We integrate robot welding cells and deliver about 12 a year, each fitted to one customer's site. We need a two-station welding positioner, so that an operator loads one fixture while the robot welds the other.

1. Each station carries 500 kg, fixture included. Its centre of mass may lie 150 mm off the fixture's long axis and 200 mm from its middle.
2. The work turns a full turn either way about that axis at 72°/s. The axis itself tilts half a turn either way at 48°/s.
3. Loading is always on one side and the robot on the other. The stations change places within 6 s.
4. Our fixtures are 1,842 mm between end faces and grow up to 5 mm in the heat. Each end has M10 holes on a 330 mm circle, a 12 mm pin that is pushed home once the fixture is in place, and a 32 mm centre bore.
5. Parts sweep 1,500 mm diameter over the middle 1,600 mm. The torch needs 200 mm behind them.
6. Everything that moves stays inside a 6 m circle and below 3.1 m. Mass is at most 3,200 kg.
7. At the work: sag under 500 kg at most 3 mm; lost motion after a station change at most 0.5 mm; loading one station moves the other by at most 1 mm.
8. Each station returns 500 A of weld current at 60 % duty, kept out of bearings and encoders.
9. Supply is 400 V, 12 kW in all. The amplifiers are in our cabinet, whose leads end in M23 plugs and M12 lugs. Cables must be out of reach of spatter and work.
10. Loaded axes hold when power fails. A lost position count must not tear cables.
11. We level it on site and fix it with M20 anchors. Drives can be changed with the machine standing.
12. Cost target: EUR 55,000 each at this volume.

---

**Two stations on one column**

The loads come first. With its mass 150 mm off the long axis, the work asks 500 × 9.81 × 0.15 = 736 N m to turn. About the tilt axis its mass can lie √(150² + 200²) = 250 mm out, which asks 1,226 N m. The two ends of an arm will not weigh the same, so I allow about 1,360 N m, to be measured.

Two fixed stations with a travelling robot would need two loading places, and the brief allows one. So the stations ride on a column that turns. Holding the work at one end only would be simpler, but its mass can then lie 921 + 200 = 1,121 mm from that one faceplate, which puts 5,500 N m on a single bearing and lets the far end sag. The fixtures have two end faces anyway, so each station is a C-arm: a beam on the tilt axis, a driven faceplate at one end and a free-running one at the other.

The beam's front is 620 mm from the column's middle. Adding 200 for the torch and 750 for the work gives 1,570 mm as the least distance to the spin axis; I take 1,640. The arm's farthest point, the hood over the spin motor, swings at √(1,265² + 120²) = 1,271 mm. With the tilt axis 1,490 mm up, it clears the floor by 219 mm.

The beam is a welded box, 380 × 200 with 10 mm walls. With the arm level and the load off centre, the driven end twists it with about 4.1 kN m. Over 790 mm of beam that moves the work 0.26 mm. A 200 × 100 box of the same plate would give about 2.2 mm and use up most of the 3 mm before anything else bends.

**Three large joints, one set of parts**

A hollow reducer straight on each large axis would have to be rated for the whole torque and leave room for cables. Three of those sit badly with the cost target. Instead, a 600 N m cycloidal reducer drives a 20-tooth pinion on an 84-tooth ring gear of module 5, and 600 × 4.2 gives 2,520 N m. The total ratio is 57 × 4.2 = 239, so a 2,000 rpm motor can reach 50°/s. Index and tilts share the motor, reducer, gear and bearing.

The ring gear lies round a bolted crossed roller bearing, 210 × 380 × 40. Its static rating of 281 kN on a 297 mm track holds about 281 × 0.297 / 2 = 42 kN m. With its mass 150 mm further out than the spin axis, the work brings a tilt joint 4,905 N × 1.41 m = 6.9 kN m, and the arm about 4 more.

Ground teeth would cost too much at 36 ring gears a year. They are hobbed and induction-hardened, and each reducer sits in an eccentric bush. Turned 12° either way, its 2 mm offset moves the pinion 0.4 mm, so the fitter sets 0.02 mm of backlash at the tightest place. At the work that is 0.02 × 1,640/210 = 0.16 mm. The reducer's one arc minute adds 0.11 mm.

The spin axes use the same idea: a 490 N m reducer, 46 teeth on 84 at module 4, and a 1.5 kW motor. The rated 860 N m asks 471 N m of the reducer.

Somebody will crane 500 kg on to one station while the robot welds at the other. The column therefore stands on a deck 50 mm thick. I estimate a lean of 0.1 mrad in the deck and 0.2 in the bearing, which moves the other station's spin axis 0.5 mm up and 0.4 mm sideways. The column walls are 25 mm, with two 70 × 15 bars on edge inside each, beside the tilt bearing, to keep it from dishing.

**Current, cables and fixtures that grow**

The free-running faceplate sits in a spherical roller bearing, in a quill that slides 15 mm. The gap between the faces runs from 1,839 to 1,854 mm, so a fixture drops in with 12 mm to spare. The same travel takes up its growth.

Both faceplates are parted from their hubs by laminate discs, collars and bushes. The weld return leaves on the idler's axis, from a brass post to a sprung copper block. Two 50 mm² leads per station carry it: 500 × √0.6 / 2 = 194 A each.

Slip rings for two weld returns and five encoders would be costly, and no cabled axis needs more than 185° either way. The cables twist instead, through the hollow bearings. The index has 630 mm of free cable for 187°, or 297° a metre; the tilts have 585 mm, or 320°. The cable type is good for 360°. From the column they run in a trench in the floor plate to a terminal box with M23 sockets and M12 studs.

Each cabled axis has a dog that carries a lever across to one of two rubber-faced blocks, which allows slightly more than a full turn between stops. With both arms level and loaded I estimate the index inertia at 6,800 kg m². At 45°/s that is ½ × 6,800 × 0.785² = 2,100 J. The lever is meant to bend in such a crash and be renewed, which spares the dog and bearing.

**Making and fitting twelve a year**

Castings would need patterns that twelve machines a year cannot pay for. Column, beams and jaws are S355 plate, laser- or plasma-cut, welded, stress-relieved and then machined. Plates that are faced all over carry 5 mm of stock. Each large bearing seat is bored in one set-up with its reducer seat, because that fixes the gear centres. The four jaws share their plates and differ only in the deck.

The base takes its bearing first, then the column is lowered on to two guide studs and bolted from inside. The drives go in through the column's back. Each arm is finished on trestles, with its jaws dowelled and bolted on, then craned to the column, led in by guide studs of its own. Each motor goes on after the backlash is set, since its flange covers the reducer's screws. Cables are pulled last, before the clamps and covers are closed.

**Check against the brief**

1. Payload: met on tilt, with about 1,360 N m of 2,500. On spin it isn't shown: that needs 736, or about 790 with friction, of 860, and the friction is a guess. It must be measured before release; above 860 − 736 = 124 N m, the spins need a larger reducer. Work hung on one faceplate can exceed the tilt's rating and is not allowed.
2. Motion: met; ±360° at 72°/s and ±180° at 48°/s, where 2,000 rpm can give 2,000 × 6/162 = 74 and 50.
3. Station change: 180/45 s plus 0.85 s of ramp at 6,300 N m is 4.9 s, and the index bolt under 7 may take all of the 1.1 s left; to be tested, since the inertia is estimated and the ramp asks 6,300/4.2 = 1,500 N m of a 600 N m reducer, a short peak that its maker must confirm.
4. Fixtures: met; 12 mm of room for growth, and 24 M10 holes, pin hole and bore to suit.
5. Sweep and torch: met; about 265 mm behind the work.
6. Circle: met at 5.04 m with work. Height: met at 2.76 m. Mass: estimated 2,650 kg, to be weighed.
7. Sag: estimated 2.3 mm. Lost motion: missed until the index has a bolt; the index alone gives about 0.3 mm at the spin axis and 0.4 at the work's far corner, and 0.03 mm more play where the unground teeth run out adds 0.03 × 1,640/210 = 0.23 at the axis and 0.03 × 2,520/210 = 0.36 at the corner, which makes nearly 0.8 there. If the work is balanced, so that its weight does not hold the teeth to one side, tilt and spin can add about 0.2 each, which would miss the 0.5. A tapered bolt must therefore lock the column to the base at both stations and take out the index's share; it has 6 − 4.9 = 1.1 s to go out and in, and its place, size and drive are to be worked out. That leaves about 0.4 where the teeth mesh tightest, but 0.03 mm more play in both gears, which unground teeth can easily have, adds 0.03 × (800/210 + 750/168) = 0.25 and misses again. So the controller brings tilt and spin to each weld from the same side, and friction then holds the teeth there. Cross-movement: about 0.6 mm at the spin axis, but 1.0 at the work's top outer corner with the arm upright, which leaves no margin, so a stiffer deck or index bearing must be worked out before release. All to be tested.
8. Weld return: laminate keeps it out of the bearings at both faceplates, and so out of the encoders. The leads carry 194 A of the 198 A they may in conduit, which leaves almost no margin. That limit is for air at 30 °C; at 35 °C it is 190 A and they miss it. Leads of 70 mm², with lugs, clamps and conduits to suit, are therefore to be worked out. Heating is to be tested.
9. Supply: met in steady running; the motors are rated 3 × 3 + 2 × 1.5 = 12 kW, and all five axes at rated torque and full speed deliver 8.3 kW, and the loads ask only 2 × 1.1 + 2.0 = 4.2 kW before losses. Index and both tilts ramping together at peak torque would pass 12 kW, and both spins ramping with a tilt would take 5.3 + 1.1 + 5.3 = 11.7 kW before losses. So the controller keeps the tilts still while the index turns, and in fast moves ramps only one axis at a time, spins included. That takes at most 5.3 kW for the tilt that ramps, 1.1 for the other and 2.0 for the spins, 8.4 kW before losses. Sockets and studs match the leads. Cables: enclosed. The hood on the back of each jaw has a cheek on both sides. With one side open, the jaw would still shield it from direct spatter, but dust could get in, and so could spatter that rebounds. The closed hood also keeps in the heat of spin motor and weld leads, which is to be tested.
10. Power failure: met; the brakes hold 20 × 239 = 4,780 N m on index and tilts and 15 × 162 = 2,430 N m on the spins. Lost count: the stops act at 187°, inside the cables' limit; a crash is to be tested, once it is worked out that the lever bends before the dog, which is of the same steel. It costs a lever and buffer.
11. Anchoring: met; eight M20 anchors and four levelling screws. They are essential: one loaded station tips the base with up to 7.7 kN m over the plate's edge, against 5.8 from its weight. Drives: missed until the axes have locks; they come out through the column's back or the jaws' backs. An arm must be propped first, since its brake leaves with the motor, and a spin reducer needs the faceplate and gear case off to free its pinion. A prop can be forgotten, so each tilt and spin needs a lock that holds it loaded, at any angle, before its motor is unscrewed; the locks' place and strength are to be worked out. A lock can be forgotten too, so each of these motors bears a label: "This motor's brake holds the load. Secure arm and work before unscrewing it." A damaged cable has no plug at the joints and must be pulled out whole.
12. Cost: not costed; bought parts, plate work and machining must be priced before release. Shared joints, unground teeth, common jaw plates and welded plate serve it.

**Arms that can swing free, and an index with play**

The model that follows has no axis locks or index bolt yet. Both hold up its release. Nor does it show the labels at the tilt and spin motors, the 70 mm² leads, or the stiffer deck or index bearing. The controller's rules under 7 and 9 are still to be programmed.

design.py (build123d, millimetres) builds the pieces and their assembly, and ends with product, the parts list, where each made piece names the folder of its shop programs. Its other words: bodies: what moves as one, the first standing still; joins: how the copies of a body hold; joints: a tree, each at 0 in the pose drawn; stops: copies that meet at the end of a range; couples: gears, screws, belts and cables; followers: pushed along until they touch; cables: drawn only; order: each copy with the way it comes from, and how far; show: about six seconds of the product at work; stands: false if it is held, hung or bolted down; mounted: what a wall, door or bench holds; carries: the load of its use; yearly: how many are made in a year; spec: the ratings, loads, sizes and flows of such a product; drives: what moves each axis; tools: tool points with their payload. Part 1 of 4:

FILE: design.py
"""Two-station welding positioner: a column that indexes, two C-arms that tilt, and faceplates that spin."""

import math
from collections import defaultdict
from types import SimpleNamespace

from build123d import *


# ---------------------------------------------------------------- Fits and screws
FIT, WELDMENT_FIT = 0.04, 0.1  # play of a spigot; the second where its bore is milled in a weldment
LEAD_IN = 1
PRESS, LAMINATE_PRESS = 0.04, 0.1  # interference of a spigot in a reamed or ground hole
SKIM, SPOT_DEEP = 5, 2  # milled off after welding: a whole bolted face, and a seat in a plate
PITCH = {3: 0.5, 5: 0.8, 6: 1, 8: 1.25, 10: 1.5, 12: 1.75, 16: 2}
CORE = {3: 2.5, 5: 4.2, 6: 5, 8: 6.8, 10: 8.5, 12: 10.2, 16: 14}
CLEAR = {5: 5.5, 6: 6.6, 8: 9, 10: 11, 12: 13.5}
COUNTERBORE = {6: (11, 7), 8: (15, 9), 10: (18, 11), 12: (20, 13)}
SUNK_HEAD = {6: 13.44, 10: 22.4}  # ISO 10642
WASHER_M12, NUT_M12 = SimpleNamespace(od=24, bore=13, t=2.5), SimpleNamespace(flats=18, high=10.8)
HEX_HEAD = {12: (18, 7.5)}  # ISO 4017
DOWEL_D, DOWEL_TIGHT = 12, 11.97  # ISO 2338; the second is the reamed hole that it is pressed into
HOB_NOSE = 0.3  # modules
JIG_HOLE = 9  # clamps a plate to the machine's table and vents the box
JIG_SINK_D, JIG_SINK_DEEP = 15, 9  # keeps the clamping screw's head under a face that is milled in one set-up


def ring(circle, count, start=0, centre=(0, 0)):
    """Places on a pitch circle."""
    turns = [math.radians(start + 360 * k / count) for k in range(count)]
    return [(centre[0] + circle / 2 * math.cos(a), centre[1] + circle / 2 * math.sin(a)) for a in turns]


def polar(radius, angle):
    return ring(2 * radius, 1, angle)[0]


def turned(place, angle):
    return polar(math.hypot(*place), math.degrees(math.atan2(place[1], place[0])) + angle)


def pairs(*places):
    """Each place with its mirror image in x."""
    return [(side * x, y) for x, y in places for side in (-1, 1)]


# ---------------------------------------------------------------- Axes
LIFT = 65  # the foot turns this far above the floor
COLUMN_HIGH = 1700
TILT_Z = LIFT + 1425
SPIN_OUT = 1640  # column's middle to the spin axis
TILTS = (55, 30)  # the arms' slants from upright
INDEX_RANGE, TILT_RANGE, SPIN_RANGE = 185, 180, 360
PAYLOAD = 500
LOAD_OFF_SPIN, LOAD_OFF_TILT = 150, 200  # the work spans both faceplates; its centre may lie this far off each axis

# ---------------------------------------------------------------- Column
FOOT_LONG, FOOT_WIDE, FOOT_T, FOOT_R = 1320, 620, 30, 10
FOOT_TOP, COLUMN_TOP = LIFT + FOOT_T, LIFT + COLUMN_HIGH
ROOM_X, ROOM_Y = 660, 500  # inside the column
WALL_WIDE, SEAT_T, SIDE_T, TOP_T = 550, 25, 15, 12
SIDE_HIGH = COLUMN_TOP - FOOT_TOP
GUSSET_LONG, GUSSET_HIGH, GUSSET_TOE = 295, 150, 10
EAR_WIDE, EAR_UP, EAR_DOWN, EAR_T, EAR_R, EAR_EYE, EAR_X = 55, 48, 60, 10, 15, 24, 295
DECK_T, DECK_UNDERSIDE = 50, LIFT + 82  # 500 kg on one station leans the column 0.06 to 0.1 mrad on this plate
RIB_LEVELS, RIB_RIM, RIB_BACK, RIB_R = (800, 1080), 60, 120, 40
# Two flat bars on edge keep each wall from dishing under its tilt bearing; they run from the top to the upper rib, or end above the reducer
WALL_RIB_X, WALL_RIB_DEEP, WALL_RIB_TOP = 149, 70, COLUMN_TOP - TOP_T
WALL_RIB_LONG, WALL_RIB_SHORT = WALL_RIB_TOP - RIB_LEVELS[1] - TOP_T, 388
DOOR_WIDE, DOOR_R, TALL_DOOR, BOARD_DOOR = 520, 40, 540, 210
DOORS = ((380, TALL_DOOR), (855, BOARD_DOOR), (1300, TALL_DOOR))  # middle and height of each opening in the back
PANEL_WIDE, PANEL_LAP, PANEL_T, PANEL_R, PANEL_FIXING = 600, 30, 2, 10, 282
KEYHOLE_D, KEYHOLE_LIFT = 12, 8
HANDLES, HANDLE_SPAN, HANDLE_HIGH, HANDLE_D = pairs((200, 0)), 120, 40, 10
HANDLE_SCREWS = [(x, y + side * HANDLE_SPAN / 2) for x, y in HANDLES for side in (-1, 1)]


def panel_pins(door, middle=0):
    return pairs((PANEL_FIXING, middle + door / 2))


def panel_screws(door, middle=0):
    return pairs((PANEL_FIXING, middle - door / 2), (PANEL_FIXING, middle + door / 2 - 2 * PANEL_LAP))


BACK_PINS, BACK_SCREWS = ([place for middle, door in DOORS for place in places(door, middle)] for places in (panel_pins, panel_screws))

# ---------------------------------------------------------------- Base
FLOOR_LONG, FLOOR_WIDE, FLOOR_T, FLOOR_R, FLOOR_THREAD = 1200, 450, 30, 20, 12
# For the site's M20 anchors. The machine is delivered with its column turned across, and all eight are then open from above
ANCHORS, ANCHOR_HOLE = pairs((335, -145), (335, 145), (550, -185), (550, 185)), 22
LEVELLERS = pairs((490, -195), (490, 195))  # M16, to jack the plate level before it is grouted
PEDESTAL_OD, PEDESTAL_ID = 390, 300
# The cables lie in a trench as far as a terminal box outside the foot's sweep; x runs along the trench
TRENCH_ANGLE, TRENCH_WIDE, TRENCH_TO, TRENCH_FLOOR_T, TRENCH_PLAY, TONGUE_WIDE = 120, 100, 890, 3, 1, 180
DUCT_FROM, DUCT_LONG, DUCT_WIDE, DUCT_HIGH, DUCT_T, DUCT_FLANGE, DUCT_END_T, DUCT_PLAY = 780, 330, 330, 130, 2, 26, 3, 1
DUCT_TO, DUCT_Y = DUCT_FROM + DUCT_LONG, DUCT_WIDE / 2 + DUCT_T / 2
DUCT_LINE = [(-DUCT_Y - DUCT_FLANGE, DUCT_T / 2), (-DUCT_Y, DUCT_T / 2), (-DUCT_Y, DUCT_HIGH + DUCT_T / 2)]
DUCT_LINE += [(-y, z) for y, z in reversed(DUCT_LINE)]
DUCT_SCREWS = pairs((DUCT_Y + 16, 40), (DUCT_Y + 16, DUCT_LONG - 40))  # across, along
TRENCH_LID_WIDE, TRENCH_LID_SCREWS = 160, [(x, side * 68) for x in (240, 490, 740) for side in (-1, 1)]
SOCKET_PLATE_T, SOCKET_THREAD, SOCKET_PITCH, SOCKET_IN, SOCKET_CUP = 6, 20, 1.5, 14, (13, 4)
STUD_D, STUD_IN, STUD_OUT = 12, 38, 30
SOCKET_APART, UPPER_ROW, LOWER_ROW = 60, 100, 45
# Weld return A, spin A, tilt A, index, signals, tilt B, spin B, weld return B
SOCKETS = [(SOCKET_APART * k, row) for k, row in ((2, UPPER_ROW), (1, UPPER_ROW), (1, LOWER_ROW), (0, UPPER_ROW), (0, LOWER_ROW), (-1, LOWER_ROW), (-1, UPPER_ROW), (-2, UPPER_ROW))]

# ---------------------------------------------------------------- End stops of index and tilts
# A dog on the turning link carries a lever across to a buffer, so that the link stops at 187 degrees either way
# In a crash at speed the lever bends round the end of its block, which spares dog and bearing; it is then renewed
DOG_R, DOG_D, DOG_LONG, STOP_PIVOT, STOP_SWING = 410, 40, 28, 570, 34
LEVER, LEVER_T, LEVER_BORE = [(0, 0, 30), (215, 0, 30)], 20, 25  # the circles that the lever wraps
PIN_IN, PIN_COLLAR, PIN_COLLAR_T, PIN_PLAY, PIN_END = 25, 44, 4, 0.1, 3
PIN_CLIP = SimpleNamespace(shaft=25, groove=23.9, slot=1.3, t=1.2, lug=4.4, back=3, hole=2, wide=4, gap=4.2)  # DIN 471
PIN_CLIP_AT = PIN_COLLAR_T + LEVER_T + 2 * PIN_PLAY
BUFFER_FROM, BUFFER_LONG, BUFFER_HIGH, BUFFER_T, STOP_BLOCK_WIDE, STOP_BLOCK_HIGH = 30, 90, 22, 10, 50, 25
STOP_BASE, STOP_BASE_T = [(-110, -125), (-60, -180), (40, -115), (40, 115), (-60, 180), (-110, 125)], 30

# ---------------------------------------------------------------- Bought bearings and drives
BIG_BEARING = SimpleNamespace(bore=210, od=380, wide=40, track=297.3, roller=16, holes=16, inner=240, outer=350, screw=12, hole=14, head=20, sink=13)
SPIN_BEARING = SimpleNamespace(bore=115, od=240, wide=28, track=178, roller=11.2, holes=12, inner=139, outer=217, screw=8, hole=9, head=14, sink=8.6)
IDLER_BEARING = SimpleNamespace(bore=80, od=140, wide=40, sphere=126, shoulder=92)
# Reducer, adapter and servo motor; the motors have the usual 176 and 130 square flanges
BIG = SimpleNamespace(name="Large", ratio=57, od=190, long=100, pilot=130, circle=165, screw=10, screw_long=140, adapter=25, oring=120, bush=140, bush_flange=200, bush_t=8,
                      frame=176, flange=18, spigot=114.3, motor_circle=200, motor_screw=12, shaft=35, shaft_long=70, key=10, stator=140, brake=50, encoder=40)
SMALL = SimpleNamespace(name="Spin", ratio=89, od=170, long=50, pilot=118, circle=150, screw=8, screw_long=80, adapter=16, oring=114, bush=128, bush_flange=180, bush_t=6,
                        frame=130, flange=12, spigot=110, motor_circle=145, motor_screw=8, shaft=22, shaft_long=55, key=8, stator=100, brake=35, encoder=28)
# Each reducer sits in an eccentric bush. Turned by its notches, the bush moves the pinion up to 0.4 in or out; the mesh is set to 0.02 of backlash, and the reducer's screws clamp it
ECCENTRIC, BUSH_SWING, BUSH_LONG, BUSH_NOTCH, BACKLASH = 2, 12, 14, 12, 0.02
PILOT_HIGH, RUN, ADAPTER_CORNER = 8, 0.05, 15
CORD, GROOVE_WIDE, GROOVE_DEEP = 2, 2.8, 1.5
ENCODER_D, POWER_AT, SOCKET_OUT = 80, 50, 14
POWER_PLUG = SimpleNamespace(thread=23, d=27, long=55, grip=8)
ENCODER_PLUG = SimpleNamespace(thread=17, d=21, long=28, grip=8)

# ---------------------------------------------------------------- Index and tilt joints; levels run outward, and the seat plate's outer face is at SEAT_T
RING_GEAR = SimpleNamespace(module=5, teeth=84, backlash=BACKLASH)
PINION = SimpleNamespace(module=5, teeth=20, backlash=BACKLASH)
CENTRES = RING_GEAR.module * (RING_GEAR.teeth + PINION.teeth) / 2
TILT_DRIVE_ANGLE, INDEX_DRIVE_ANGLE = -115, -33
DECK_LEVEL, DECK_EXTRA, DECK_JIG = DECK_UNDERSIDE + SEAT_T, DECK_T - SEAT_T, ring(400, 4, 25)
FOOT_OPENING = [(0, 0, 245), (*polar(CENTRES, -INDEX_DRIVE_ANGLE), 105)]  # the deck's two seats are machined through it
FOOT_LAP, FOOT_THREAD = 26, 12  # a cover then shuts it under the pinion
FOOT_SCREWS = [tuple(Vector(x, y) + Vector(*polar(r + FOOT_LAP / 2, angle - INDEX_DRIVE_ANGLE)))[:2] for (x, y, r), angles in zip(FOOT_OPENING, ((-135, -75, 75, 135), (-40, 40))) for angle in angles]
LAND_D, SEAT_BORE, SEAT_FLANGE, SEAT_SPIGOT, SEAT_PRESS = 282, 200, 278, 25, 0.03
GUIDE_STUDS, GUIDE_LONG, GUIDE_TIP = ring(BIG_BEARING.inner, 2), 110, 66  # two studs clock the bearing and lead it on to the column
BEARING_AT = 30
GEAR_FLOOR = BEARING_AT + BIG_BEARING.wide
GEAR_TEETH_WIDE, GEAR_FLANGE_T, GEAR_FLANGE_OD, GEAR_FLANGE_ID, GEAR_SPIGOT, GEAR_SPIGOT_HIGH = 38, 10, 404, 314, 326, 7
SHIELD_AT, SHIELD_T, SHIELD_D = GEAR_FLOOR + GEAR_FLANGE_T, 2, 484
HUB_AT, RECESS_DEEP, HUB_THREAD = SHIELD_AT + SHIELD_T, 6, 24
PEDESTAL_HIGH, PEDESTAL_JIG = DECK_LEVEL - HUB_AT - FLOOR_T, ring((GEAR_SPIGOT + PEDESTAL_OD) / 2, 4, 55)
# From the reducer's face. Three M10 at 55 N m draw the pinion 0.4 up a keyed taper of 1 in 10, which alone then holds 1400 N m
SHAFT_D, SHAFT_FROM, SHAFT_TO, TAPER, KEY_WIDE, KEY_TOP, KEYWAY_WIDE, KEYWAY_TO = 55, 10, 54, 0.1, 14, 30, 14.02, 30.3
PINION_HUB, PINION_FROM, PINION_WIDE, WASHER_AT, WASHER_D, WASHER_T = 80, 34, 42, 56, 58, 12
SHAFT_SCREWS, SHAFT_THREAD = ring(30, 3, 60), 22
TUBE_OD, TUBE_ID, TUBE_LONG, TUBE_FLANGE, TUBE_FLANGE_T, TUBE_SCREWS, TUBE_THREAD = 110, 96, 100, 156, 8, ring(134, 3, 30), 14
GUARD = [(0, 0, 250), (CENTRES, 0, 100)]  # the circles that the guard wraps
GUARD_T, GUARD_HIGH, LID_T, GUARD_MOUTH, SEAM = 4, 50, 3, 468, 1
GUARD_POSTS, GUARD_THREAD = [polar(240, angle) for angle in (45, 135, 205, 315)], 14  # screwed from inside the column
SENSOR_R, SENSOR_D, SENSOR_LONG, SENSOR_GAP = 224, 12, 100, 2  # the gap is set by the thread and locked by the nut
FLAG_LONG, FLAG_WIDE, FLAG_T = 24, 12, 5
TILT_SENSORS, INDEX_SENSORS, SENSOR_SINK = [polar(SENSOR_R, 90)], ring(2 * SENSOR_R, 2), 36
SENSOR_AT = SHIELD_AT - FLAG_T - SENSOR_GAP - SENSOR_LONG
GUARD_FELT_T = 3  # the shield squeezes it to 2
# Each grease nipple feeds a nozzle, whose three jets lay the grease on the passing teeth
NOZZLE_D, NOZZLE_LONG, NOZZLE_GAP, NOZZLE_SPIGOT, NOZZLE_IN, NOZZLE_BORE, JET_D, JETS, NIPPLE_THREAD = 12, 36, 1, 10, 8, 5, 2, (10, 20, 30), 9
TILT_NOZZLE_ANGLE, INDEX_NOZZLE_ANGLE, SPIN_NOZZLE_ANGLE = 65, -75, 164


def tip_diameter(gear):
    return gear.module * (gear.teeth + 2)


def nozzle_place(gear, angle, centre=(0, 0)):
    return ring(tip_diameter(gear) + 2 * NOZZLE_GAP + NOZZLE_D, 1, angle, centre)[0]


TILT_NIPPLE, INDEX_NIPPLE = nozzle_place(RING_GEAR, TILT_NOZZLE_ANGLE), nozzle_place(RING_GEAR, INDEX_NOZZLE_ANGLE)

# ---------------------------------------------------------------- Beam
PLATE_T, BOX_RIB_T, COVER_T = 10, 8, 2
BEAM_WIDE, BEAM_BACK, BEAM_FRONT, BEAM_HALF, BEAM_BACK_HALF = 380, 420, 620, 1210, 1110
BEAM_IN, BEAM_DEEP = BEAM_WIDE - 2 * PLATE_T, BEAM_FRONT - BEAM_BACK
END_LEAN = math.atan2(BEAM_HALF - BEAM_BACK_HALF, BEAM_DEEP)
END_LONG = BEAM_DEEP / math.cos(END_LEAN)
BACK_WIDE, BACK_TO = 450, BEAM_BACK_HALF + PLATE_T * math.tan(END_LEAN)  # the back plate widens toward the hub
HUB_LONG, HUB_T, HUB_BORE, HUB_ROUND, HUB_PLAY = 420, 40 - SKIM, 116, 10, 1
HUB_FACE = ROOM_X / 2 + HUB_AT
HUB_JIG = pairs((160, -180), (160, 180))
BEAM_RIBS, RIB_HOLE, RIB_HOLES = (260, 800), 100, pairs((100, 0))
CONDUIT_D, CONDUIT_WALL, CONDUIT_HOLE, CONDUIT_LEVEL, BEAM_CONDUIT, JAW_CONDUIT = 50, 2, 50.5, 470, (240, 1030), (-960, -560)
OVAL_AT, OVAL, OVAL_HOLE, OVAL_SCREWS = 135, (170, 110), (138, 84), [(0, -77), (0, 77), (-48, 0), (48, 0)]
CAP_D, CAP_HOLE, CAP_SCREWS = 135, 90, ring(113, 4, 45)

# ---------------------------------------------------------------- Jaw; x runs outward from the spin axis, z toward the work
JAW_FACE, JAW_WIDE, JAW_DEEP, JAW_TIP, KNEE = 1000, 350, 180, 85, 125
JAW_IN = JAW_WIDE - 2 * PLATE_T
PAD_T, PAD_MARGIN, PAD_LAP, PAD_HOLE = 30 - SKIM, 30, 10, 110
PAD_FROM, PAD_TO, JAW_MID = -JAW_DEEP - PAD_MARGIN, KNEE + PAD_MARGIN, -JAW_DEEP / 2
PAD_SCREWS = pairs(*((32 + 64 * k, y) for k in range(3) for y in (PAD_FROM + 14, PAD_TO - 14)))
DOWELS, DOWEL_LONG, DOWEL_DEEP = pairs((125, JAW_MID)), 30, 16
PAD_JIG = pairs((85, -140), (85, 40))
JOINT_X = BEAM_FRONT + PAD_T - SPIN_OUT
ROOT_X = JOINT_X + PAD_T
DECK_FROM, SLOPE_FROM = -400, -185
SLOPE = math.atan2(JAW_DEEP - JAW_TIP, JAW_WIDE / 2 - SLOPE_FROM)
FACET = JAW_IN * math.tan(math.pi / 8)  # inner side of the octagonal nose
OUTER_TO = SLOPE_FROM - PLATE_T * math.sin(SLOPE)
HATCH_FROM, HATCH_WIDE, HATCH_R, SLOPE_RELIEF, SLOPE_RELIEF_WIDE = -410, 200, 20, 6, 90
JAW_RIBS = (ROOT_X + KNEE, -590)
HOOD_WIDE, HOOD_HIGH, HOOD_FROM, HOOD_T, HOOD_FLANGE, HOOD_SCREW_IN, HOOD_SCREW_Y = 240, 85, -445, 3, 32, 21, 100
HOOD_LOW, HOOD_TOP, HOOD_WALL = -JAW_DEEP - HOOD_T / 2, -JAW_DEEP - HOOD_HIGH + HOOD_T / 2, SLOPE_FROM + HOOD_T / 2
HOOD_HEEL = -JAW_DEEP + HOOD_T / 2 * (math.tan(SLOPE) - 1 / math.cos(SLOPE))
HOOD_LINE = [(HOOD_FROM - HOOD_FLANGE, HOOD_LOW), (HOOD_FROM, HOOD_LOW), (HOOD_FROM + HOOD_LOW - HOOD_TOP, HOOD_TOP), (HOOD_WALL, HOOD_TOP), (HOOD_WALL, HOOD_HEEL),
             (HOOD_WALL + HOOD_FLANGE * math.cos(SLOPE), HOOD_HEEL + HOOD_FLANGE * math.sin(SLOPE))]
HOOD_REAR_SCREWS = [(HOOD_FROM - HOOD_SCREW_IN, side * HOOD_SCREW_Y) for side in (-1, 1)]
HOOD_FRONT_SCREWS = [(HOOD_SCREW_IN + HOOD_T / 2 * (1 / math.cos(SLOPE) - math.tan(SLOPE)), side * HOOD_SCREW_Y) for side in (-1, 1)]  # along the slope
CASE = [(0, 0, 180), (-360, 65, 20), (-360, -65, 20)]  # the circles that the gear case wraps
CASE_T, CASE_HIGH, CASE_MOUTH, POST_D = 5, 40, 324, 12
POSTS = [(x, y) for x, y, _ in CASE[1:]] + [(-170, 118), (-170, -118)]

# ---------------------------------------------------------------- Spin joint; levels from the jaw's inner face
WHEEL = SimpleNamespace(module=4, teeth=84, backlash=BACKLASH)
SPIN_PINION = SimpleNamespace(module=4, teeth=46, backlash=BACKLASH)
SPIN_DRIVE = (-WHEEL.module * (WHEEL.teeth + SPIN_PINION.teeth) / 2, 0)
POCKET_D, POCKET_DEEP, DECK_BORE, SPIN_NIPPLE = SPIN_BEARING.od + WELDMENT_FIT, 5, 198, nozzle_place(SPIN_PINION, SPIN_NOZZLE_ANGLE, SPIN_DRIVE)
SPIN_TOP = SPIN_BEARING.wide - POCKET_DEEP
TEETH_FROM, TEETH_TO, WEB_AT, HUB_TOP = 6, 36, 26, 45
BOSS_D, SPIN_SPIGOT, WHEEL_RECESS, WHEEL_HUB, HUB_PILOT = 164, 6, 264, 320, 100
WHEEL_JIG = ring(220, 4)  # the insulating disc covers them
OUTPUT_BOSS, OUTPUT_SCREWS, OUTPUT_THREAD, OUTPUT_FACE = 30, ring(70, 6), 18, SMALL.bush_t - SPOT_DEEP + SEAT_T + TEETH_FROM
CASE_FELT_OD, CASE_FELT_T, CASE_FELT_GRIP = 346, 3, 2  # the hub opens it by this much

# ---------------------------------------------------------------- Faceplate; it carries the weld current, and laminate parts it from the hub and its screws
DISC_D, DISC_T, DISC_SPIGOT, DISC_BORE = 364, 3, 6, 88  # it lies between the whole faceplate and the case
FACEPLATE_D, FACEPLATE_T, FACEPLATE_BORE, FACEPLATE_SPIGOT = 360, 25, 32, 7  # centre bore 32 H8
FACEPLATE_AT = HUB_TOP + DISC_T
FIXTURE_CIRCLE, FIXTURE_COUNT, FIXTURE_DEEP = 330, 24, 16  # blind
FIXTURE_HOLES, FIXTURE_PIN = ring(FIXTURE_CIRCLE, FIXTURE_COUNT), polar(FIXTURE_CIRCLE / 2, 180 / FIXTURE_COUNT)  # the pin hole, 12 H7, clocks the fixture
# Eight M10 at 55 N m press a steel ring on a laminate pad with 13 MPa, in a well that the centre plate shuts
WELL_D, WELL_FLOOR, PAD_RING, PAD_RING_T, CLAMP_RING, CLAMP_RING_T = 281, 9, (280.4, 205), 2, (277, 213), 8
FACEPLATE_SCREWS, FACEPLATE_DOWELS, HUB_DOWEL_LONG, HUB_DOWEL_DEEP = ring(245, 8, 22.5), ring(245, 2, 45), 24, 13
COLLAR_D, COLLAR_HOLE, COLLAR_BORE, COLLAR_LONG, DOWEL_BUSH_D, DOWEL_BUSH_BORE = 14, 14.25, 10.5, 10.5, 18, 12.15  # pressed in, the bush closes to a sliding fit on its dowel
CENTRE_BOSS, CENTRE_T, CENTRE_SCREWS, CONTACT_SCREWS = 84, 4, ring(58, 4, 22.5), ring(58, 4, 67.5)

# ---------------------------------------------------------------- Idler; levels from the jaw's inner face, with the quill pushed right back
# The idler swivels 0.7 degrees in a spherical roller bearing, and its quill slides. A fixture 1842 long is craned in and the idler drawn 12 up to it; the rest is float
QUILL_TRAVEL, QUILL_D, QUILL_PLAY, QUILL_TOP, QUILL_END = 15, 166, 0.1, 18, -45
HOUSING_TOP, HOUSING_D, HOUSING_SCREWS = 14, 196, ring(SPIN_BEARING.outer, 6)
HOUSING_END = QUILL_END + QUILL_TRAVEL
IDLER_FLANGE_AT, IDLER_RECESS_AT, IDLER_BEARING_TOP, SPINDLE_BORE, SPINDLE_END, SPINDLE_PRESS, ACCESS_HOLE = 19, 28, 10, 60, -38, 0.02, 15
IDLER_BEARING_AT = IDLER_BEARING_TOP - IDLER_BEARING.wide
SPINDLE_CLIP = SimpleNamespace(shaft=80, groove=76.5, slot=2.65, t=2.5, lug=8.6, back=7.4, hole=3, wide=6, gap=9.3)  # DIN 471
QUILL_CAP_T, QUILL_SCREWS, QUILL_THREAD = 10, ring(153, 6), 13
GUIDE_SCREW = SimpleNamespace(d=8, long=QUILL_CAP_T + QUILL_TRAVEL, size=6, thread=11, neck=4.58, relief=2.6, head=13, high=5.5, key=4)  # ISO 7379
GUIDE_SCREWS, GUIDE_HOLE, GUIDE_THREAD = ring(181, 3, 30), 8.5, 13
HANGING_PIN = SimpleNamespace(d=6, long=10, size=5, thread=9.5, neck=3.86, relief=2.4, head=10, high=4.5, key=3)  # ISO 7379
# The weld return passes on the axis, from a brass post to a copper block, in copper-graphite paste that a nipple in the centre bore renews
CONTACT_D, CONTACT_AT, CONTACT_FLANGE, CONTACT_FLANGE_T, CONTACT_PILOT, CONTACT_BORE, CONTACT_DRILLED = 40, -18, 76, 8, 3, 8, 52
CONTACT_TOP = FACEPLATE_AT - FACEPLATE_SPIGOT
BLOCK_HIGH, BLOCK_PLAY, BLOCK_THREAD, STEM_WIDE, STEM_CORNER, STEM_END = 18, 0.2, 22, 22, 2, -84
HOLDER_D, HOLDER_HEAD, HOLDER_TOP, HOLDER_FLOOR, HOLDER_END = 50, 56, -21, -68, -74
SPRING_WIRE, SPRING_OD, SPRING_FREE, SPRING_COILS = 3, 38, 68, 4
SPRING_FITTED = CONTACT_AT - BLOCK_HIGH - HOLDER_FLOOR

# ---------------------------------------------------------------- Wiring
THICK, THIN, SENSOR_LEAD, EARTH_LEAD = 13, 7, 5, 6  # cable diameters
CLAMP_BITE = 0.3  # each half of a clamp presses this far into a cable's jacket
CLAMP_LONG, CLAMP_WIDE, CLAMP_T, CLAMP_SCREWS, CLAMP_THREAD = 80, 20, 12, pairs((34, 0)), 8
EARTH_GROOVE = 25
GROOVES = ((-23, THICK), (-9, THICK), (5, THICK), (16.5, THIN), (EARTH_GROOVE, EARTH_LEAD))
BASE_CLAMP_X, BASE_CLAMP_LONG, BASE_CLAMP_SCREWS = DUCT_TO - 140, 232, pairs((25, 0), (109, 0))
BASE_LANES, PAIR_APART = (88, 53, 39, 11, -11, -39, -53, -88), 14  # where each socket's cable, or pair of weld leads, lies in the base clamp
BASE_GROOVES = [(x, THICK) for x in BASE_LANES[1:-1]] + [(x + side * PAIR_APART / 2, THICK) for x in BASE_LANES[::7] for side in (-1, 1)] + [(0, EARTH_LEAD)]
LANES = (37.5, 24, 24, 10.5, -10.5, -24, -24, -37.5)  # and in the trench and the index tube
LUG_D, LUG_LONG, LUG_BARREL, LUG_T, LUG_THREAD = 11, 17, 7, 1.1, 9
WELD_LUG, WELD_LUG_SPLAY = SimpleNamespace(palm=23, t=4, barrel=14, neck=18, long=40), 22
INNER_CLAMP, OUTER_CLAMP, LOW_CLAMP = 130, 215, 900
INDEX_TWIST, FAN_OUT = (70, 700), 58  # 630 of straight cable for 187 degrees; above it the cables leave for their clamps one after another
TILT_LANES, TILT_TWIST_TO = (-50, 50), 412  # the two tilt bundles pass each other at these heights, and each twists over 585 from the column's far side
LUG_OFF = 52  # from its clamp
HIGH_CLAMPS = [(side * OUTER_CLAMP, TILT_Z + lane - LUG_OFF) for side, lane in zip((1, -1), TILT_LANES)]
FLOOR_LUG, LOW_LUG, HUB_LUG = (BASE_CLAMP_X + LUG_OFF, 0), (INNER_CLAMP + EARTH_GROOVE, LOW_CLAMP + LUG_OFF), (EARTH_GROOVE, OVAL_AT + LUG_OFF)
HIGH_LUGS = [(x + EARTH_GROOVE, z - LUG_OFF) for x, z in HIGH_CLAMPS]
COLUMN_CLAMPS = pairs((INNER_CLAMP, LOW_CLAMP), (OUTER_CLAMP, LOW_CLAMP)) + HIGH_CLAMPS
BOARD_LONG, BOARD_WIDE, BOARD_T, BOARD_Z, BOARD_HOLE, STANDOFF, STANDOFF_THREAD = 180, 100, 1.6, 985, 3.2, 10, 7.5
BOARD_SCREWS = pairs((84, -44), (84, 44))
ENCODER_HEADERS = [(34 * k, 28) for k in range(-2, 3)]
SENSOR_HEADERS = pairs((46, -40), (64, -40))
TRUNK_HEADER, D_SUB_SPANS = (0, -36), (25, 47.1)  # between the screws of 9 and of 25 poles
CELL_AT, CELL_HOLE, CELL_FIXING = (50, -6), 2.64, (23.24, -6)  # Keystone 2460 holder
FRONT_CLAMP_HOLES = [(-x - u, z - FOOT_TOP) for x, z in COLUMN_CLAMPS for u, _ in CLAMP_SCREWS]
FRONT_BOARD_HOLES = [(x, BOARD_Z + y - FOOT_TOP) for x, y in BOARD_SCREWS]
FRONT_LUG_HOLES = [(-x, z - FOOT_TOP) for x, z in (LOW_LUG, *HIGH_LUGS)]
FLOOR_HOLES = [turned(place, TRENCH_ANGLE) for place in [(DUCT_FROM + x, y) for y, x in DUCT_SCREWS] + [(BASE_CLAMP_X, y) for y, _ in BASE_CLAMP_SCREWS] + [FLOOR_LUG] + TRENCH_LID_SCREWS]
HUB_LUG_HOLES = [(HUB_LUG[0], -HUB_LUG[1])]
HUB_CLAMP_HOLES = [(u, side * OVAL_AT) for side in (-1, 1) for u, _ in CLAMP_SCREWS]

UP = (Align.CENTER, Align.CENTER, Align.MIN)
DOWN = (Align.CENTER, Align.CENTER, Align.MAX)


# ================================================================ Sketches and features that several pieces share
def at_level(z, places, below=False):
    """Hole places on a face; below: the holes are drilled upward."""
    return Locations(*(Pos(x, y, z) * Rot(180 * below, 0, 0) for x, y in places))


def drill_depth(size, thread):
    return thread + 2 * PITCH[size]


def tapped(size, thread=None):
    """A tapped hole at each current place, through or blind."""
    Hole(size / 2, thread)
    if thread:
        Hole(CORE[size] / 2, drill_depth(size, thread))


def counterbored(size):
    CounterBoreHole(CLEAR[size] / 2, COUNTERBORE[size][0] / 2, COUNTERBORE[size][1])


def countersunk(size):
    CounterSinkHole(CLEAR[size] / 2, SUNK_HEAD[size] / 2, counter_sink_angle=90)


def reamed(d, depth):
    """A blind reamed hole, which ends in the drill's point."""
    Hole(d / 2, depth)
    with Locations((0, 0, -depth)):
        Cone(0, d / 2, 0.3 * d, align=DOWN, mode=Mode.SUBTRACT)


def seat_bore(d, depth=None):
    """A fitting bore with its lead-in, at each current place."""
    Hole(d / 2, depth)
    Cone(d / 2, d / 2 + LEAD_IN, LEAD_IN, align=DOWN, mode=Mode.SUBTRACT)


def half_section(*corners, edge=LEAD_IN):
    """Half of a turned piece from (diameter, level) corners, counter-clockwise, with its outside corners chamfered."""
    points = [Vector(d / 2, z) for d, z in corners]
    outside = [b for a, b, c in zip(points[-1:] + points, points, points[1:] + points[:1]) if (b - a).cross(c - b).Z > 0 and b.X > 0]
    with BuildSketch() as section:
        Polygon(*points, align=None)
        if edge:
            chamfer([v for v in section.vertices() if any((Vector(v) - p).length < 1e-6 for p in outside)], edge)
    return Plane.XZ * section.sketch


def clip_groove(clip, level):
    """The section of a circlip's groove, from that level upward."""
    return half_section((clip.groove, level), (clip.shaft + 1, level), (clip.shaft + 1, level + clip.slot), (clip.groove, level + clip.slot), edge=0)


def tangents(circles):
    """For a band wrapped round circles: the way that each straight faces, in degrees."""
    spans = zip(circles, circles[1:] + circles[:1])
    return [math.degrees(math.atan2(b[1] - a[1], b[0] - a[0]) - math.acos((a[2] - b[2]) / math.dist(a[:2], b[:2]))) for a, b in spans]


def wrap_point(circle, angle, inset=0):
    return Vector(*circle[:2]) + Vector(*polar(circle[2] - inset, angle))


def wrap(circles, inset=0):
    """The pear shape that a band round these circles encloses."""
    ways = tangents(circles)
    with BuildSketch() as pear:
        with BuildLine():
            for k, circle in enumerate(circles):
                CenterArc(circle[:2], circle[2] - inset, ways[k - 1], (ways[k] - ways[k - 1]) % 360)
                Line(wrap_point(circle, ways[k], inset), wrap_point(circles[(k + 1) % len(circles)], ways[k], inset))
        make_face()
    return pear.sketch


def band(circles, thickness, high):
    """Flat bar bent round the circles, with its seam, which is then welded shut, in the middle of the second straight."""
    way = tangents(circles)[1]
    seam = (wrap_point(circles[1], way) + wrap_point(circles[2 % len(circles)], way)) / 2
    with BuildPart() as hoop:
        extrude(wrap(circles), high)
        extrude(wrap(circles, thickness), high, mode=Mode.SUBTRACT)
        with Locations(Pos(seam) * Rot(0, 0, way)):
            Box(4 * thickness, SEAM, high, align=UP, mode=Mode.SUBTRACT)
    return hoop.part


def folded(line, thickness):
    """The section of a sheet that is folded along its middle line, inner radius one thickness."""
    with BuildSketch() as section:
        with BuildLine():
            FilletPolyline(*line, radius=1.5 * thickness)
        trace(line_width=thickness)
    return section.sketch


def teeth(gear):
    """A spur gear's outline with a tooth on +x: 20 degree involute flanks, and the root fillets that a hob leaves."""
    pressure, pitch_r, tip, step = math.radians(20), gear.module * gear.teeth / 2, tip_diameter(gear) / 2, 360 / gear.teeth
    base, root, nose = pitch_r * math.cos(pressure), pitch_r - 1.25 * gear.module, HOB_NOSE * gear.module
    sunk = pitch_r - root - nose
    aside = (math.pi * gear.module + gear.backlash) / 4 - sunk * math.tan(pressure) - nose / math.cos(pressure)

    def flank(r):
        involute = lambda radius: math.tan(math.acos(base / radius)) - math.acos(base / radius)
        return r, math.degrees((math.pi * gear.module - gear.backlash) / (4 * pitch_r) + involute(pitch_r) - involute(r))

    def root_fillet(lean):
        x, y = sunk * math.tan(lean) + nose * math.sin(lean), pitch_r - sunk - nose * math.cos(lean)
        return math.hypot(x, y), step / 2 - math.degrees(math.atan2(x, y) - (sunk * math.tan(lean) - aside) / pitch_r)

    low = [root_fillet((math.pi / 2 - pressure) * k / 5) for k in range(6)]
    high = [flank(low[-1][0] + (tip - low[-1][0]) * (k / 4) ** 1.5) for k in range(1, 5)]
    with BuildLine() as tooth:
        for side in (-1, 1):
            Spline(*(polar(r, side * angle) for r, angle in low + high))
        CenterArc((0, 0), tip, -high[-1][1], 2 * high[-1][1])
        CenterArc((0, 0), root, low[0][1], step - 2 * low[0][1])
    return Face(Wire([edge.rotate(Axis.Z, step * k) for k in range(gear.teeth) for edge in tooth.edges()]))


def plain_plate(long, wide, thickness):
    """A rectangle that starts at x = 0 and is centred in y."""
    with BuildPart() as plate:
        Box(long, wide, thickness, align=(Align.MIN, Align.CENTER, Align.MIN))
    return plate.part


def flat_ring(outer, inner, thickness):
    with BuildPart() as washer:
        Cylinder(outer / 2, thickness, align=UP)
        Hole(inner / 2)
    return washer.part


def reducer_screws(drive, centre=(0, 0), turn=0):
    return ring(drive.circle, 8, 22.5 + turn, centre)


def motor_screws(drive):
    return ring(drive.motor_circle, 4, 45)


def inner_screws(bearing):
    return ring(bearing.inner, bearing.holes)


def outer_screws(bearing):
    return ring(bearing.outer, bearing.holes)


def eccentric_way(toward):
    """From the axis of a pinion that lies toward that angle to the axis of its bush: across the line of centres, to the nearest gap between two screws."""
    return 45 * round((toward + 90) / 45)


def bush_centre(centre, toward):
    return ring(2 * ECCENTRIC, 1, eccentric_way(toward), centre)[0]


def drive_seat(drive, centre, toward, thickness):
    """Spot face, bore and threads for a reducer and its bush, under the current plate."""
    with at_level(0, [bush_centre(centre, toward)], below=True):
        Hole(drive.bush_flange / 2 + 1, SPOT_DEEP)
    with at_level(SPOT_DEEP, [bush_centre(centre, toward)], below=True):
        seat_bore(drive.bush)
    with at_level(thickness, reducer_screws(drive, centre)):
        tapped(drive.screw)


def grease_way(place, thickness):
    """The nipple's thread under the current plate, and the nozzle's seat on top."""
    with at_level(thickness, [place]):
        Hole(NOZZLE_BORE / 2)
        reamed(NOZZLE_SPIGOT, NOZZLE_IN + 1)
    with at_level(0, [place], below=True):
        tapped(6, NIPPLE_THREAD)


def joint_seat(thickness, drive_angle, sensors, nipple):
    """Bores and holes of a large joint in the current plate, whose outer face is its top."""
    with at_level(thickness, [(0, 0)]):
        Hole(LAND_D / 2, SPOT_DEEP)
    with at_level(thickness - SPOT_DEEP, [(0, 0)]):
        seat_bore(SEAT_BORE)
    with at_level(thickness, inner_screws(BIG_BEARING)):
        Hole(CLEAR[BIG_BEARING.screw] / 2)
    with at_level(thickness, sensors):
        tapped(SENSOR_D)  # M12 x 1
    drive_seat(BIG, polar(CENTRES, drive_angle), drive_angle, thickness)
    grease_way(nipple, thickness)


# ================================================================ Base
def trench_outline(play=0):
    with BuildSketch() as trench:
        with Locations(((TRENCH_TO - TRENCH_WIDE / 2) / 2, 0)):
            RectangleRounded(TRENCH_TO + TRENCH_WIDE / 2 - play, TRENCH_WIDE - play, FLOOR_R - play / 2)
    return trench.sketch


def make_floor_plate():
    along = Rot(0, 0, TRENCH_ANGLE)
    with BuildPart() as plate:
        with BuildSketch():
            Rectangle(FLOOR_LONG, FLOOR_WIDE)
            with Locations(along):
                Rectangle(DUCT_TO, TONGUE_WIDE, align=(Align.MIN, Align.CENTER))
            with Locations(along * Pos(DUCT_FROM + DUCT_LONG / 2, 0)):
                Rectangle(DUCT_LONG + 2 * FLOOR_R, 2 * (DUCT_Y + DUCT_FLANGE + DUCT_T))
            fillet(vertices(), FLOOR_R)
            with Locations(*ANCHORS):
                Circle(ANCHOR_HOLE / 2, mode=Mode.SUBTRACT)
        extrude(amount=FLOOR_T)
        extrude(along * trench_outline(), FLOOR_T, mode=Mode.SUBTRACT)
        with at_level(FLOOR_T, FLOOR_HOLES):
            tapped(6, FLOOR_THREAD)
        with at_level(FLOOR_T, LEVELLERS):
            tapped(16)
        with at_level(FLOOR_T, [(STOP_PIVOT, 0)]):
            Hole(LEVER_BORE / 2)
        with at_level(FLOOR_T, PEDESTAL_JIG):
            Hole(JIG_HOLE / 2)
    return plate.part


def make_trench_floor():
    with BuildPart() as strip:
        extrude(trench_outline(TRENCH_PLAY), TRENCH_FLOOR_T)
    return strip.part


def make_trench_lid():
    with BuildPart() as lid:
        with BuildSketch():
            Rectangle(DUCT_FROM - TRENCH_PLAY, TRENCH_LID_WIDE, align=(Align.MIN, Align.CENTER))
            Circle(PEDESTAL_OD / 2 + TRENCH_PLAY, mode=Mode.SUBTRACT)
            fillet(vertices(), LID_T)
            with Locations(*TRENCH_LID_SCREWS):
                Circle(CLEAR[6] / 2, mode=Mode.SUBTRACT)
        extrude(amount=LID_T)
    return lid.part


def make_pedestal():
    with BuildPart() as pedestal:
        revolve(half_section((PEDESTAL_ID, 0), (PEDESTAL_OD, 0), (PEDESTAL_OD, PEDESTAL_HIGH), (GEAR_SPIGOT, PEDESTAL_HIGH),
                             (GEAR_SPIGOT, PEDESTAL_HIGH - RECESS_DEEP), (PEDESTAL_ID, PEDESTAL_HIGH - RECESS_DEEP)), Axis.Z)
        with at_level(PEDESTAL_HIGH, outer_screws(BIG_BEARING)):
            tapped(BIG_BEARING.screw, HUB_THREAD)
        with at_level(PEDESTAL_HIGH, PEDESTAL_JIG):
            Hole(JIG_SINK_D / 2, JIG_SINK_DEEP)
        with at_level(PEDESTAL_HIGH - JIG_SINK_DEEP, PEDESTAL_JIG):
            CounterSinkHole(JIG_HOLE / 2, JIG_SINK_D / 2, counter_sink_angle=118)
    return pedestal.part


def duct_wall(thickness):
    with BuildPart() as plate:
        with BuildSketch():
            Rectangle(DUCT_WIDE - 2 * DUCT_PLAY, DUCT_HIGH - DUCT_PLAY, align=(Align.CENTER, Align.MIN))
            chamfer(vertices().group_by(Axis.Y)[-1], DUCT_T)  # clears the duct's bends
        extrude(amount=thickness)
    return plate.part


def make_socket_plate():
    with BuildPart() as plate:
        add(duct_wall(SOCKET_PLATE_T))
        with at_level(SOCKET_PLATE_T, SOCKETS):
            tapped(SOCKET_THREAD)  # M20 x 1.5
    return plate.part


def make_duct_end():
    return duct_wall(DUCT_END_T)


def make_duct():
    with BuildPart() as duct:
        extrude(Plane.YZ * folded(DUCT_LINE, DUCT_T), DUCT_LONG, dir=(1, 0, 0))
        with at_level(DUCT_T, [(x, y) for y, x in DUCT_SCREWS]):
            Hole(CLEAR[6] / 2)
    return duct.part


# ================================================================ End stops
def make_stop_dog():
    with BuildPart() as dog:
        Cylinder(DOG_D / 2, DOG_LONG, align=UP)
    return dog.part


def make_stop_lever():
    with BuildPart() as lever:
        extrude(wrap(LEVER), LEVER_T)
        Hole(LEVER_BORE / 2)
    return lever.part


def make_stop_pin():
    spigot, journal, top = LEVER_BORE + PRESS, LEVER_BORE - PIN_PLAY, PIN_CLIP_AT + PIN_CLIP.slot + PIN_END
    with BuildPart() as pin:
        revolve(half_section((0, -PIN_IN), (spigot, -PIN_IN), (spigot, 0), (PIN_COLLAR, 0), (PIN_COLLAR, PIN_COLLAR_T), (journal, PIN_COLLAR_T), (journal, top), (0, top)), Axis.Z)
        revolve(clip_groove(PIN_CLIP, PIN_CLIP_AT), Axis.Z, mode=Mode.SUBTRACT)
    return pin.part


def make_stop_block():
    return plain_plate(BUFFER_LONG, STOP_BLOCK_WIDE, STOP_BLOCK_HIGH)


def make_buffer():
    return plain_plate(BUFFER_LONG, BUFFER_HIGH, BUFFER_T)


def make_stop_base():
    with BuildPart() as base:
        with BuildSketch():
            Polygon(*STOP_BASE, align=None)
            Circle(LEVER_BORE / 2, mode=Mode.SUBTRACT)
        extrude(amount=STOP_BASE_T)
    return base.part


# ================================================================ Column
def make_foot():
    with BuildPart() as foot:
        with BuildSketch():
            RectangleRounded(FOOT_LONG, FOOT_WIDE, FOOT_R)
        extrude(amount=FOOT_T)
        extrude(wrap(FOOT_OPENING), FOOT_T, mode=Mode.SUBTRACT)
        with at_level(0, FOOT_SCREWS, below=True):
            tapped(6, FOOT_THREAD)
    return foot.part


def make_foot_cover():
    with BuildPart() as cover:
        extrude(wrap(FOOT_OPENING, -FOOT_LAP), COVER_T)
        Hole(FOOT_OPENING[0][2])
        with at_level(COVER_T, FOOT_SCREWS):
            Hole(CLEAR[6] / 2)
    return cover.part


def make_column_wall():
    with BuildPart() as wall:
        with Locations((0, FOOT_TOP - TILT_Z)):
            Box(WALL_WIDE, SIDE_HIGH, SEAT_T, align=(Align.CENTER, Align.MIN, Align.MIN))
        joint_seat(SEAT_T, TILT_DRIVE_ANGLE, TILT_SENSORS, TILT_NIPPLE)
        with at_level(SEAT_T, GUARD_POSTS):
            Hole(CLEAR[6] / 2)
    return wall.part


def make_column_deck():
    with BuildPart() as deck:
        Box(ROOM_X, ROOM_Y, DECK_T, align=UP)
        joint_seat(DECK_T, INDEX_DRIVE_ANGLE, INDEX_SENSORS, INDEX_NIPPLE)
        with at_level(0, INDEX_SENSORS, below=True):
            Hole(SENSOR_SINK / 2, DECK_EXTRA)
        with at_level(DECK_T, DECK_JIG):
            Hole(JIG_HOLE / 2)
    return deck.part


def make_column_front():
    with BuildPart() as front:
        Box(ROOM_X, SIDE_HIGH, SIDE_T, align=(Align.CENTER, Align.MIN, Align.MIN))
        with at_level(0, FRONT_CLAMP_HOLES, below=True):
            tapped(6, CLAMP_THREAD)
        with at_level(0, FRONT_BOARD_HOLES, below=True):
            tapped(3, STANDOFF_THREAD)
        with at_level(0, FRONT_LUG_HOLES, below=True):
            tapped(6, LUG_THREAD)
    return front.part


def make_column_back():
    with BuildPart() as back:
        with BuildSketch():
            Rectangle(ROOM_X, SIDE_HIGH, align=(Align.CENTER, Align.MIN))
            for middle, door in DOORS:
                with Locations((0, middle)):
                    RectangleRounded(DOOR_WIDE, door, DOOR_R, mode=Mode.SUBTRACT)
        extrude(amount=SIDE_T)
        with at_level(SIDE_T, BACK_SCREWS):
            tapped(6)
        with at_level(SIDE_T, BACK_PINS):
            tapped(HANGING_PIN.size)
    return back.part


def door_panel(door):
    """With its screws out it still hangs on two pins, and is lifted off them."""
    with BuildPart() as panel:
        with BuildSketch():
            RectangleRounded(PANEL_WIDE, door + 2 * PANEL_LAP, PANEL_R)
            with Locations(*panel_screws(door)):
                Circle(CLEAR[6] / 2, mode=Mode.SUBTRACT)
            with Locations(*panel_pins(door, -KEYHOLE_LIFT / 2)):
                SlotCenterToCenter(KEYHOLE_LIFT, CLEAR[6], rotation=90, mode=Mode.SUBTRACT)
            with Locations(*panel_pins(door, -KEYHOLE_LIFT)):
                Circle(KEYHOLE_D / 2, mode=Mode.SUBTRACT)
            with Locations(*HANDLE_SCREWS):
                Circle(CLEAR[5] / 2, mode=Mode.SUBTRACT)
        extrude(amount=PANEL_T)
    return panel.part


def make_column_panel():
    return door_panel(TALL_DOOR)


def make_board_panel():
    return door_panel(BOARD_DOOR)


def make_column_top():
    return plain_plate(ROOM_X, ROOM_Y, TOP_T)


def make_column_rib():
    with BuildPart() as rib:
        with BuildSketch():
            Rectangle(ROOM_X, ROOM_Y)
            with Locations((0, -ROOM_Y / 2)):
                RectangleRounded(ROOM_X - 2 * RIB_RIM, 2 * (ROOM_Y - RIB_BACK), RIB_R, mode=Mode.SUBTRACT)
        extrude(amount=TOP_T)
    return rib.part


def make_long_wall_rib():
    return plain_plate(WALL_RIB_LONG, SIDE_T, WALL_RIB_DEEP)


def make_short_wall_rib():
    return plain_plate(WALL_RIB_SHORT, SIDE_T, WALL_RIB_DEEP)


def make_gusset():
    with BuildPart() as gusset:
        with BuildSketch():
            Polygon((0, 0), (GUSSET_LONG, 0), (GUSSET_LONG, GUSSET_TOE), (GUSSET_TOE, GUSSET_HIGH), (0, GUSSET_HIGH), align=None)
        extrude(amount=SIDE_T)
    return gusset.part


def make_ear():
    with BuildPart() as ear:
        with BuildSketch():
            with Locations((0, -EAR_DOWN)):
                Rectangle(EAR_WIDE, EAR_DOWN + EAR_UP, align=(Align.CENTER, Align.MIN))
            fillet(vertices().group_by(Axis.Y)[-1], EAR_R)
            with Locations((0, EAR_UP - EAR_WIDE / 2)):
                Circle(EAR_EYE / 2, mode=Mode.SUBTRACT)
        extrude(amount=EAR_T)
    return ear.part


def make_guard_band():
    return band(GUARD, GUARD_T, GUARD_HIGH)


def make_guard_lid():
    with BuildPart() as lid:
        extrude(wrap(GUARD), LID_T)
        Hole(GUARD_MOUTH / 2)
    return lid.part


def make_guard_post():
    with BuildPart() as post:
        revolve(half_section((0, 0), (POST_D, 0), (POST_D, GUARD_HIGH), (0, GUARD_HIGH), edge=0.5), Axis.Z)
        with at_level(0, [(0, 0)], below=True):
            tapped(6, GUARD_THREAD)
    return post.part


def make_guard_felt():
    return flat_ring(SHIELD_D, GUARD_MOUTH, GUARD_FELT_T)

# ================================================================ Index and tilt joints
def make_bearing_seat():
    pilot, spigot, land, top = SEAT_BORE - WELDMENT_FIT, BIG_BEARING.bore + SEAT_PRESS, SEAT_T - SPOT_DEEP, BEARING_AT + SEAT_SPIGOT
    with BuildPart() as seat:
        revolve(half_section((TUBE_OD, 0), (pilot, 0), (pilot, land), (SEAT_FLANGE, land), (SEAT_FLANGE, BEARING_AT), (spigot, BEARING_AT), (spigot, top), (TUBE_OD, top)), Axis.Z)
        with at_level(BEARING_AT, inner_screws(BIG_BEARING)):
            Hole(CLEAR[BIG_BEARING.screw] / 2)
        with at_level(0, TUBE_SCREWS, below=True):
            tapped(6, TUBE_THREAD)
    return seat.part


def make_cable_tube():
    outer = TUBE_OD - 0.4
    with BuildPart() as tube:
        revolve(half_section((TUBE_ID, -TUBE_FLANGE_T), (TUBE_FLANGE, -TUBE_FLANGE_T), (TUBE_FLANGE, 0), (outer, 0), (outer, TUBE_LONG), (TUBE_ID, TUBE_LONG), edge=2), Axis.Z)
        with at_level(0, TUBE_SCREWS):
            Hole(CLEAR[6] / 2)
    return tube.part


def make_ring_gear():
    spigot, top, mid = GEAR_SPIGOT - WELDMENT_FIT, SHIELD_AT + GEAR_SPIGOT_HIGH, BEARING_AT + GEAR_TEETH_WIDE / 2
    with BuildPart() as gear:
        extrude(Pos(0, 0, BEARING_AT) * teeth(RING_GEAR), GEAR_TEETH_WIDE, dir=(0, 0, 1))
        revolve(half_section((GEAR_FLANGE_ID, mid), (GEAR_FLANGE_OD, mid), (GEAR_FLANGE_OD, SHIELD_AT), (spigot, SHIELD_AT), (spigot, top), (GEAR_FLANGE_ID, top)), Axis.Z)
        with at_level(BEARING_AT, [(0, 0)], below=True):
            seat_bore(BIG_BEARING.od, BIG_BEARING.wide)
        with at_level(SHIELD_AT, outer_screws(BIG_BEARING)):
            Hole(CLEAR[BIG_BEARING.screw] / 2)
    return gear.part


def make_shield():
    with BuildPart() as shield:
        with BuildSketch():
            Circle(SHIELD_D / 2)
            Circle(GEAR_SPIGOT / 2 + 0.5, mode=Mode.SUBTRACT)
            with Locations(*outer_screws(BIG_BEARING)):
                Circle(CLEAR[BIG_BEARING.screw] / 2, mode=Mode.SUBTRACT)
        extrude(amount=SHIELD_T)
    return shield.part


def make_sensor_flag():
    return plain_plate(FLAG_LONG, FLAG_WIDE, FLAG_T)


def taper_diameter(level):
    return SHAFT_D - TAPER * (level - SHAFT_FROM)


def keyed_pinion(teeth_from):
    with BuildPart() as pinion:
        extrude(Pos(0, 0, teeth_from) * teeth(PINION), PINION_WIDE, dir=(0, 0, 1))
        revolve(half_section((0, SHAFT_FROM), (PINION_HUB, SHAFT_FROM), (PINION_HUB, teeth_from + PINION_WIDE / 2), (0, teeth_from + PINION_WIDE / 2)), Axis.Z)
        with at_level(teeth_from + PINION_WIDE, [(0, 0)]):
            seat_bore(WASHER_D + 1, teeth_from + PINION_WIDE - WASHER_AT)
        with at_level(SHAFT_FROM, [(0, 0)]):
            Cone((SHAFT_D - PRESS) / 2, (taper_diameter(WASHER_AT) - PRESS) / 2, WASHER_AT - SHAFT_FROM, align=UP, mode=Mode.SUBTRACT)
            Box(KEYWAY_TO, KEYWAY_WIDE, teeth_from + PINION_WIDE, align=(Align.MIN, Align.CENTER, Align.MIN), mode=Mode.SUBTRACT)
    return pinion.part


def make_large_pinion():
    return keyed_pinion(PINION_FROM)


def make_index_pinion():
    return keyed_pinion(PINION_FROM + DECK_EXTRA)


def make_pinion_washer():
    with BuildPart() as washer:
        revolve(half_section((0, 0), (WASHER_D, 0), (WASHER_D, WASHER_T), (0, WASHER_T), edge=0.5), Axis.Z)
        with at_level(WASHER_T, SHAFT_SCREWS):
            Hole(CLEAR[10] / 2)
    return washer.part


def bush_slots(drive):
    """Radius and angle of each reducer screw about the bush's axis."""
    return [(math.hypot(x, y), math.degrees(math.atan2(y, x))) for x, y in reducer_screws(drive, (-ECCENTRIC, 0))]


def bush_notches(drive):
    return ring(drive.bush_flange, 8)


def bush_blank(drive):
    sleeve = drive.bush - WELDMENT_FIT
    with BuildPart() as blank:
        revolve(half_section((0, -drive.bush_t), (drive.bush_flange, -drive.bush_t), (drive.bush_flange, 0), (sleeve, 0), (sleeve, BUSH_LONG), (0, BUSH_LONG)), Axis.Z)
    return blank.part


def eccentric_bush(drive):
    with BuildPart() as bush:
        add(bush_blank(drive))
        with at_level(-drive.bush_t, [(-ECCENTRIC, 0)], below=True):
            seat_bore(drive.pilot)
        with BuildSketch():
            for radius, angle in bush_slots(drive):
                SlotArc(CenterArc((0, 0), radius, angle - BUSH_SWING, 2 * BUSH_SWING, mode=Mode.PRIVATE), CLEAR[drive.screw])
            with Locations(*bush_notches(drive)):
                Circle(BUSH_NOTCH / 2)
        extrude(amount=-drive.bush_t, mode=Mode.SUBTRACT)
    return bush.part


def make_large_bush():
    return eccentric_bush(BIG)


def make_spin_bush():
    return eccentric_bush(SMALL)


def make_grease_nozzle():
    """Its jets look toward -x."""
    spigot = NOZZLE_SPIGOT + PRESS
    with BuildPart() as nozzle:
        revolve(half_section((0, -NOZZLE_IN), (spigot, -NOZZLE_IN), (spigot, 0), (NOZZLE_D, 0), (NOZZLE_D, NOZZLE_LONG), (0, NOZZLE_LONG), edge=0.4), Axis.Z)
        with at_level(-NOZZLE_IN, [(0, 0)], below=True):
            Hole(NOZZLE_BORE / 2, NOZZLE_IN + JETS[-1] + JET_D / 2)
        with Locations(*((0, 0, level) for level in JETS)):
            Cylinder(JET_D / 2, NOZZLE_D, rotation=(0, -90, 0), align=UP, mode=Mode.SUBTRACT)
    return nozzle.part


def oring_groove(drive, level):
    return half_section(*((drive.oring + CORD + side * GROOVE_WIDE, level + z) for side, z in ((-1, -GROOVE_DEEP), (1, -GROOVE_DEEP), (1, GROOVE_DEEP), (-1, GROOVE_DEEP))), edge=0)


def adapter(drive):
    """Between reducer and motor; the motor lies on its top."""
    with BuildPart() as plate:
        with BuildSketch():
            RectangleRounded(drive.od, drive.od, ADAPTER_CORNER)
        extrude(amount=drive.adapter)
        with at_level(drive.adapter, [(0, 0)]):
            CounterSinkHole(drive.spigot / 2, drive.spigot / 2 + LEAD_IN / 2, None, 90)
        revolve(oring_groove(drive, drive.adapter), Axis.Z, mode=Mode.SUBTRACT)
        with at_level(drive.adapter, reducer_screws(drive)):
            counterbored(drive.screw)
        with at_level(drive.adapter, motor_screws(drive)):
            tapped(drive.motor_screw)
    return plate.part


def make_large_adapter():
    return adapter(BIG)


def make_spin_adapter():
    return adapter(SMALL)


# ================================================================ Beam
def make_beam_side():
    notch = HUB_FACE + HUB_T - BEAM_BACK
    half = [(HUB_LONG / 2 + HUB_PLAY, notch), (HUB_LONG / 2 + HUB_PLAY, PLATE_T), (BACK_TO, PLATE_T), (BEAM_HALF, BEAM_DEEP)]
    with BuildPart() as side:
        with BuildSketch():
            Polygon(*half, *((-x, y) for x, y in reversed(half)), align=None)
        extrude(amount=PLATE_T)
    return side.part


def make_beam_front():
    with BuildPart() as front:
        with BuildSketch():
            Rectangle(BEAM_IN, 2 * (JAW_FACE - PAD_TO + PAD_LAP))
            with Locations((0, -OVAL_AT), (0, OVAL_AT)):
                SlotOverall(*OVAL_HOLE, rotation=90, mode=Mode.SUBTRACT)
        extrude(amount=PLATE_T)
        with at_level(PLATE_T, [(x, y + side * OVAL_AT) for side in (-1, 1) for x, y in OVAL_SCREWS]):
            tapped(5)
    return front.part
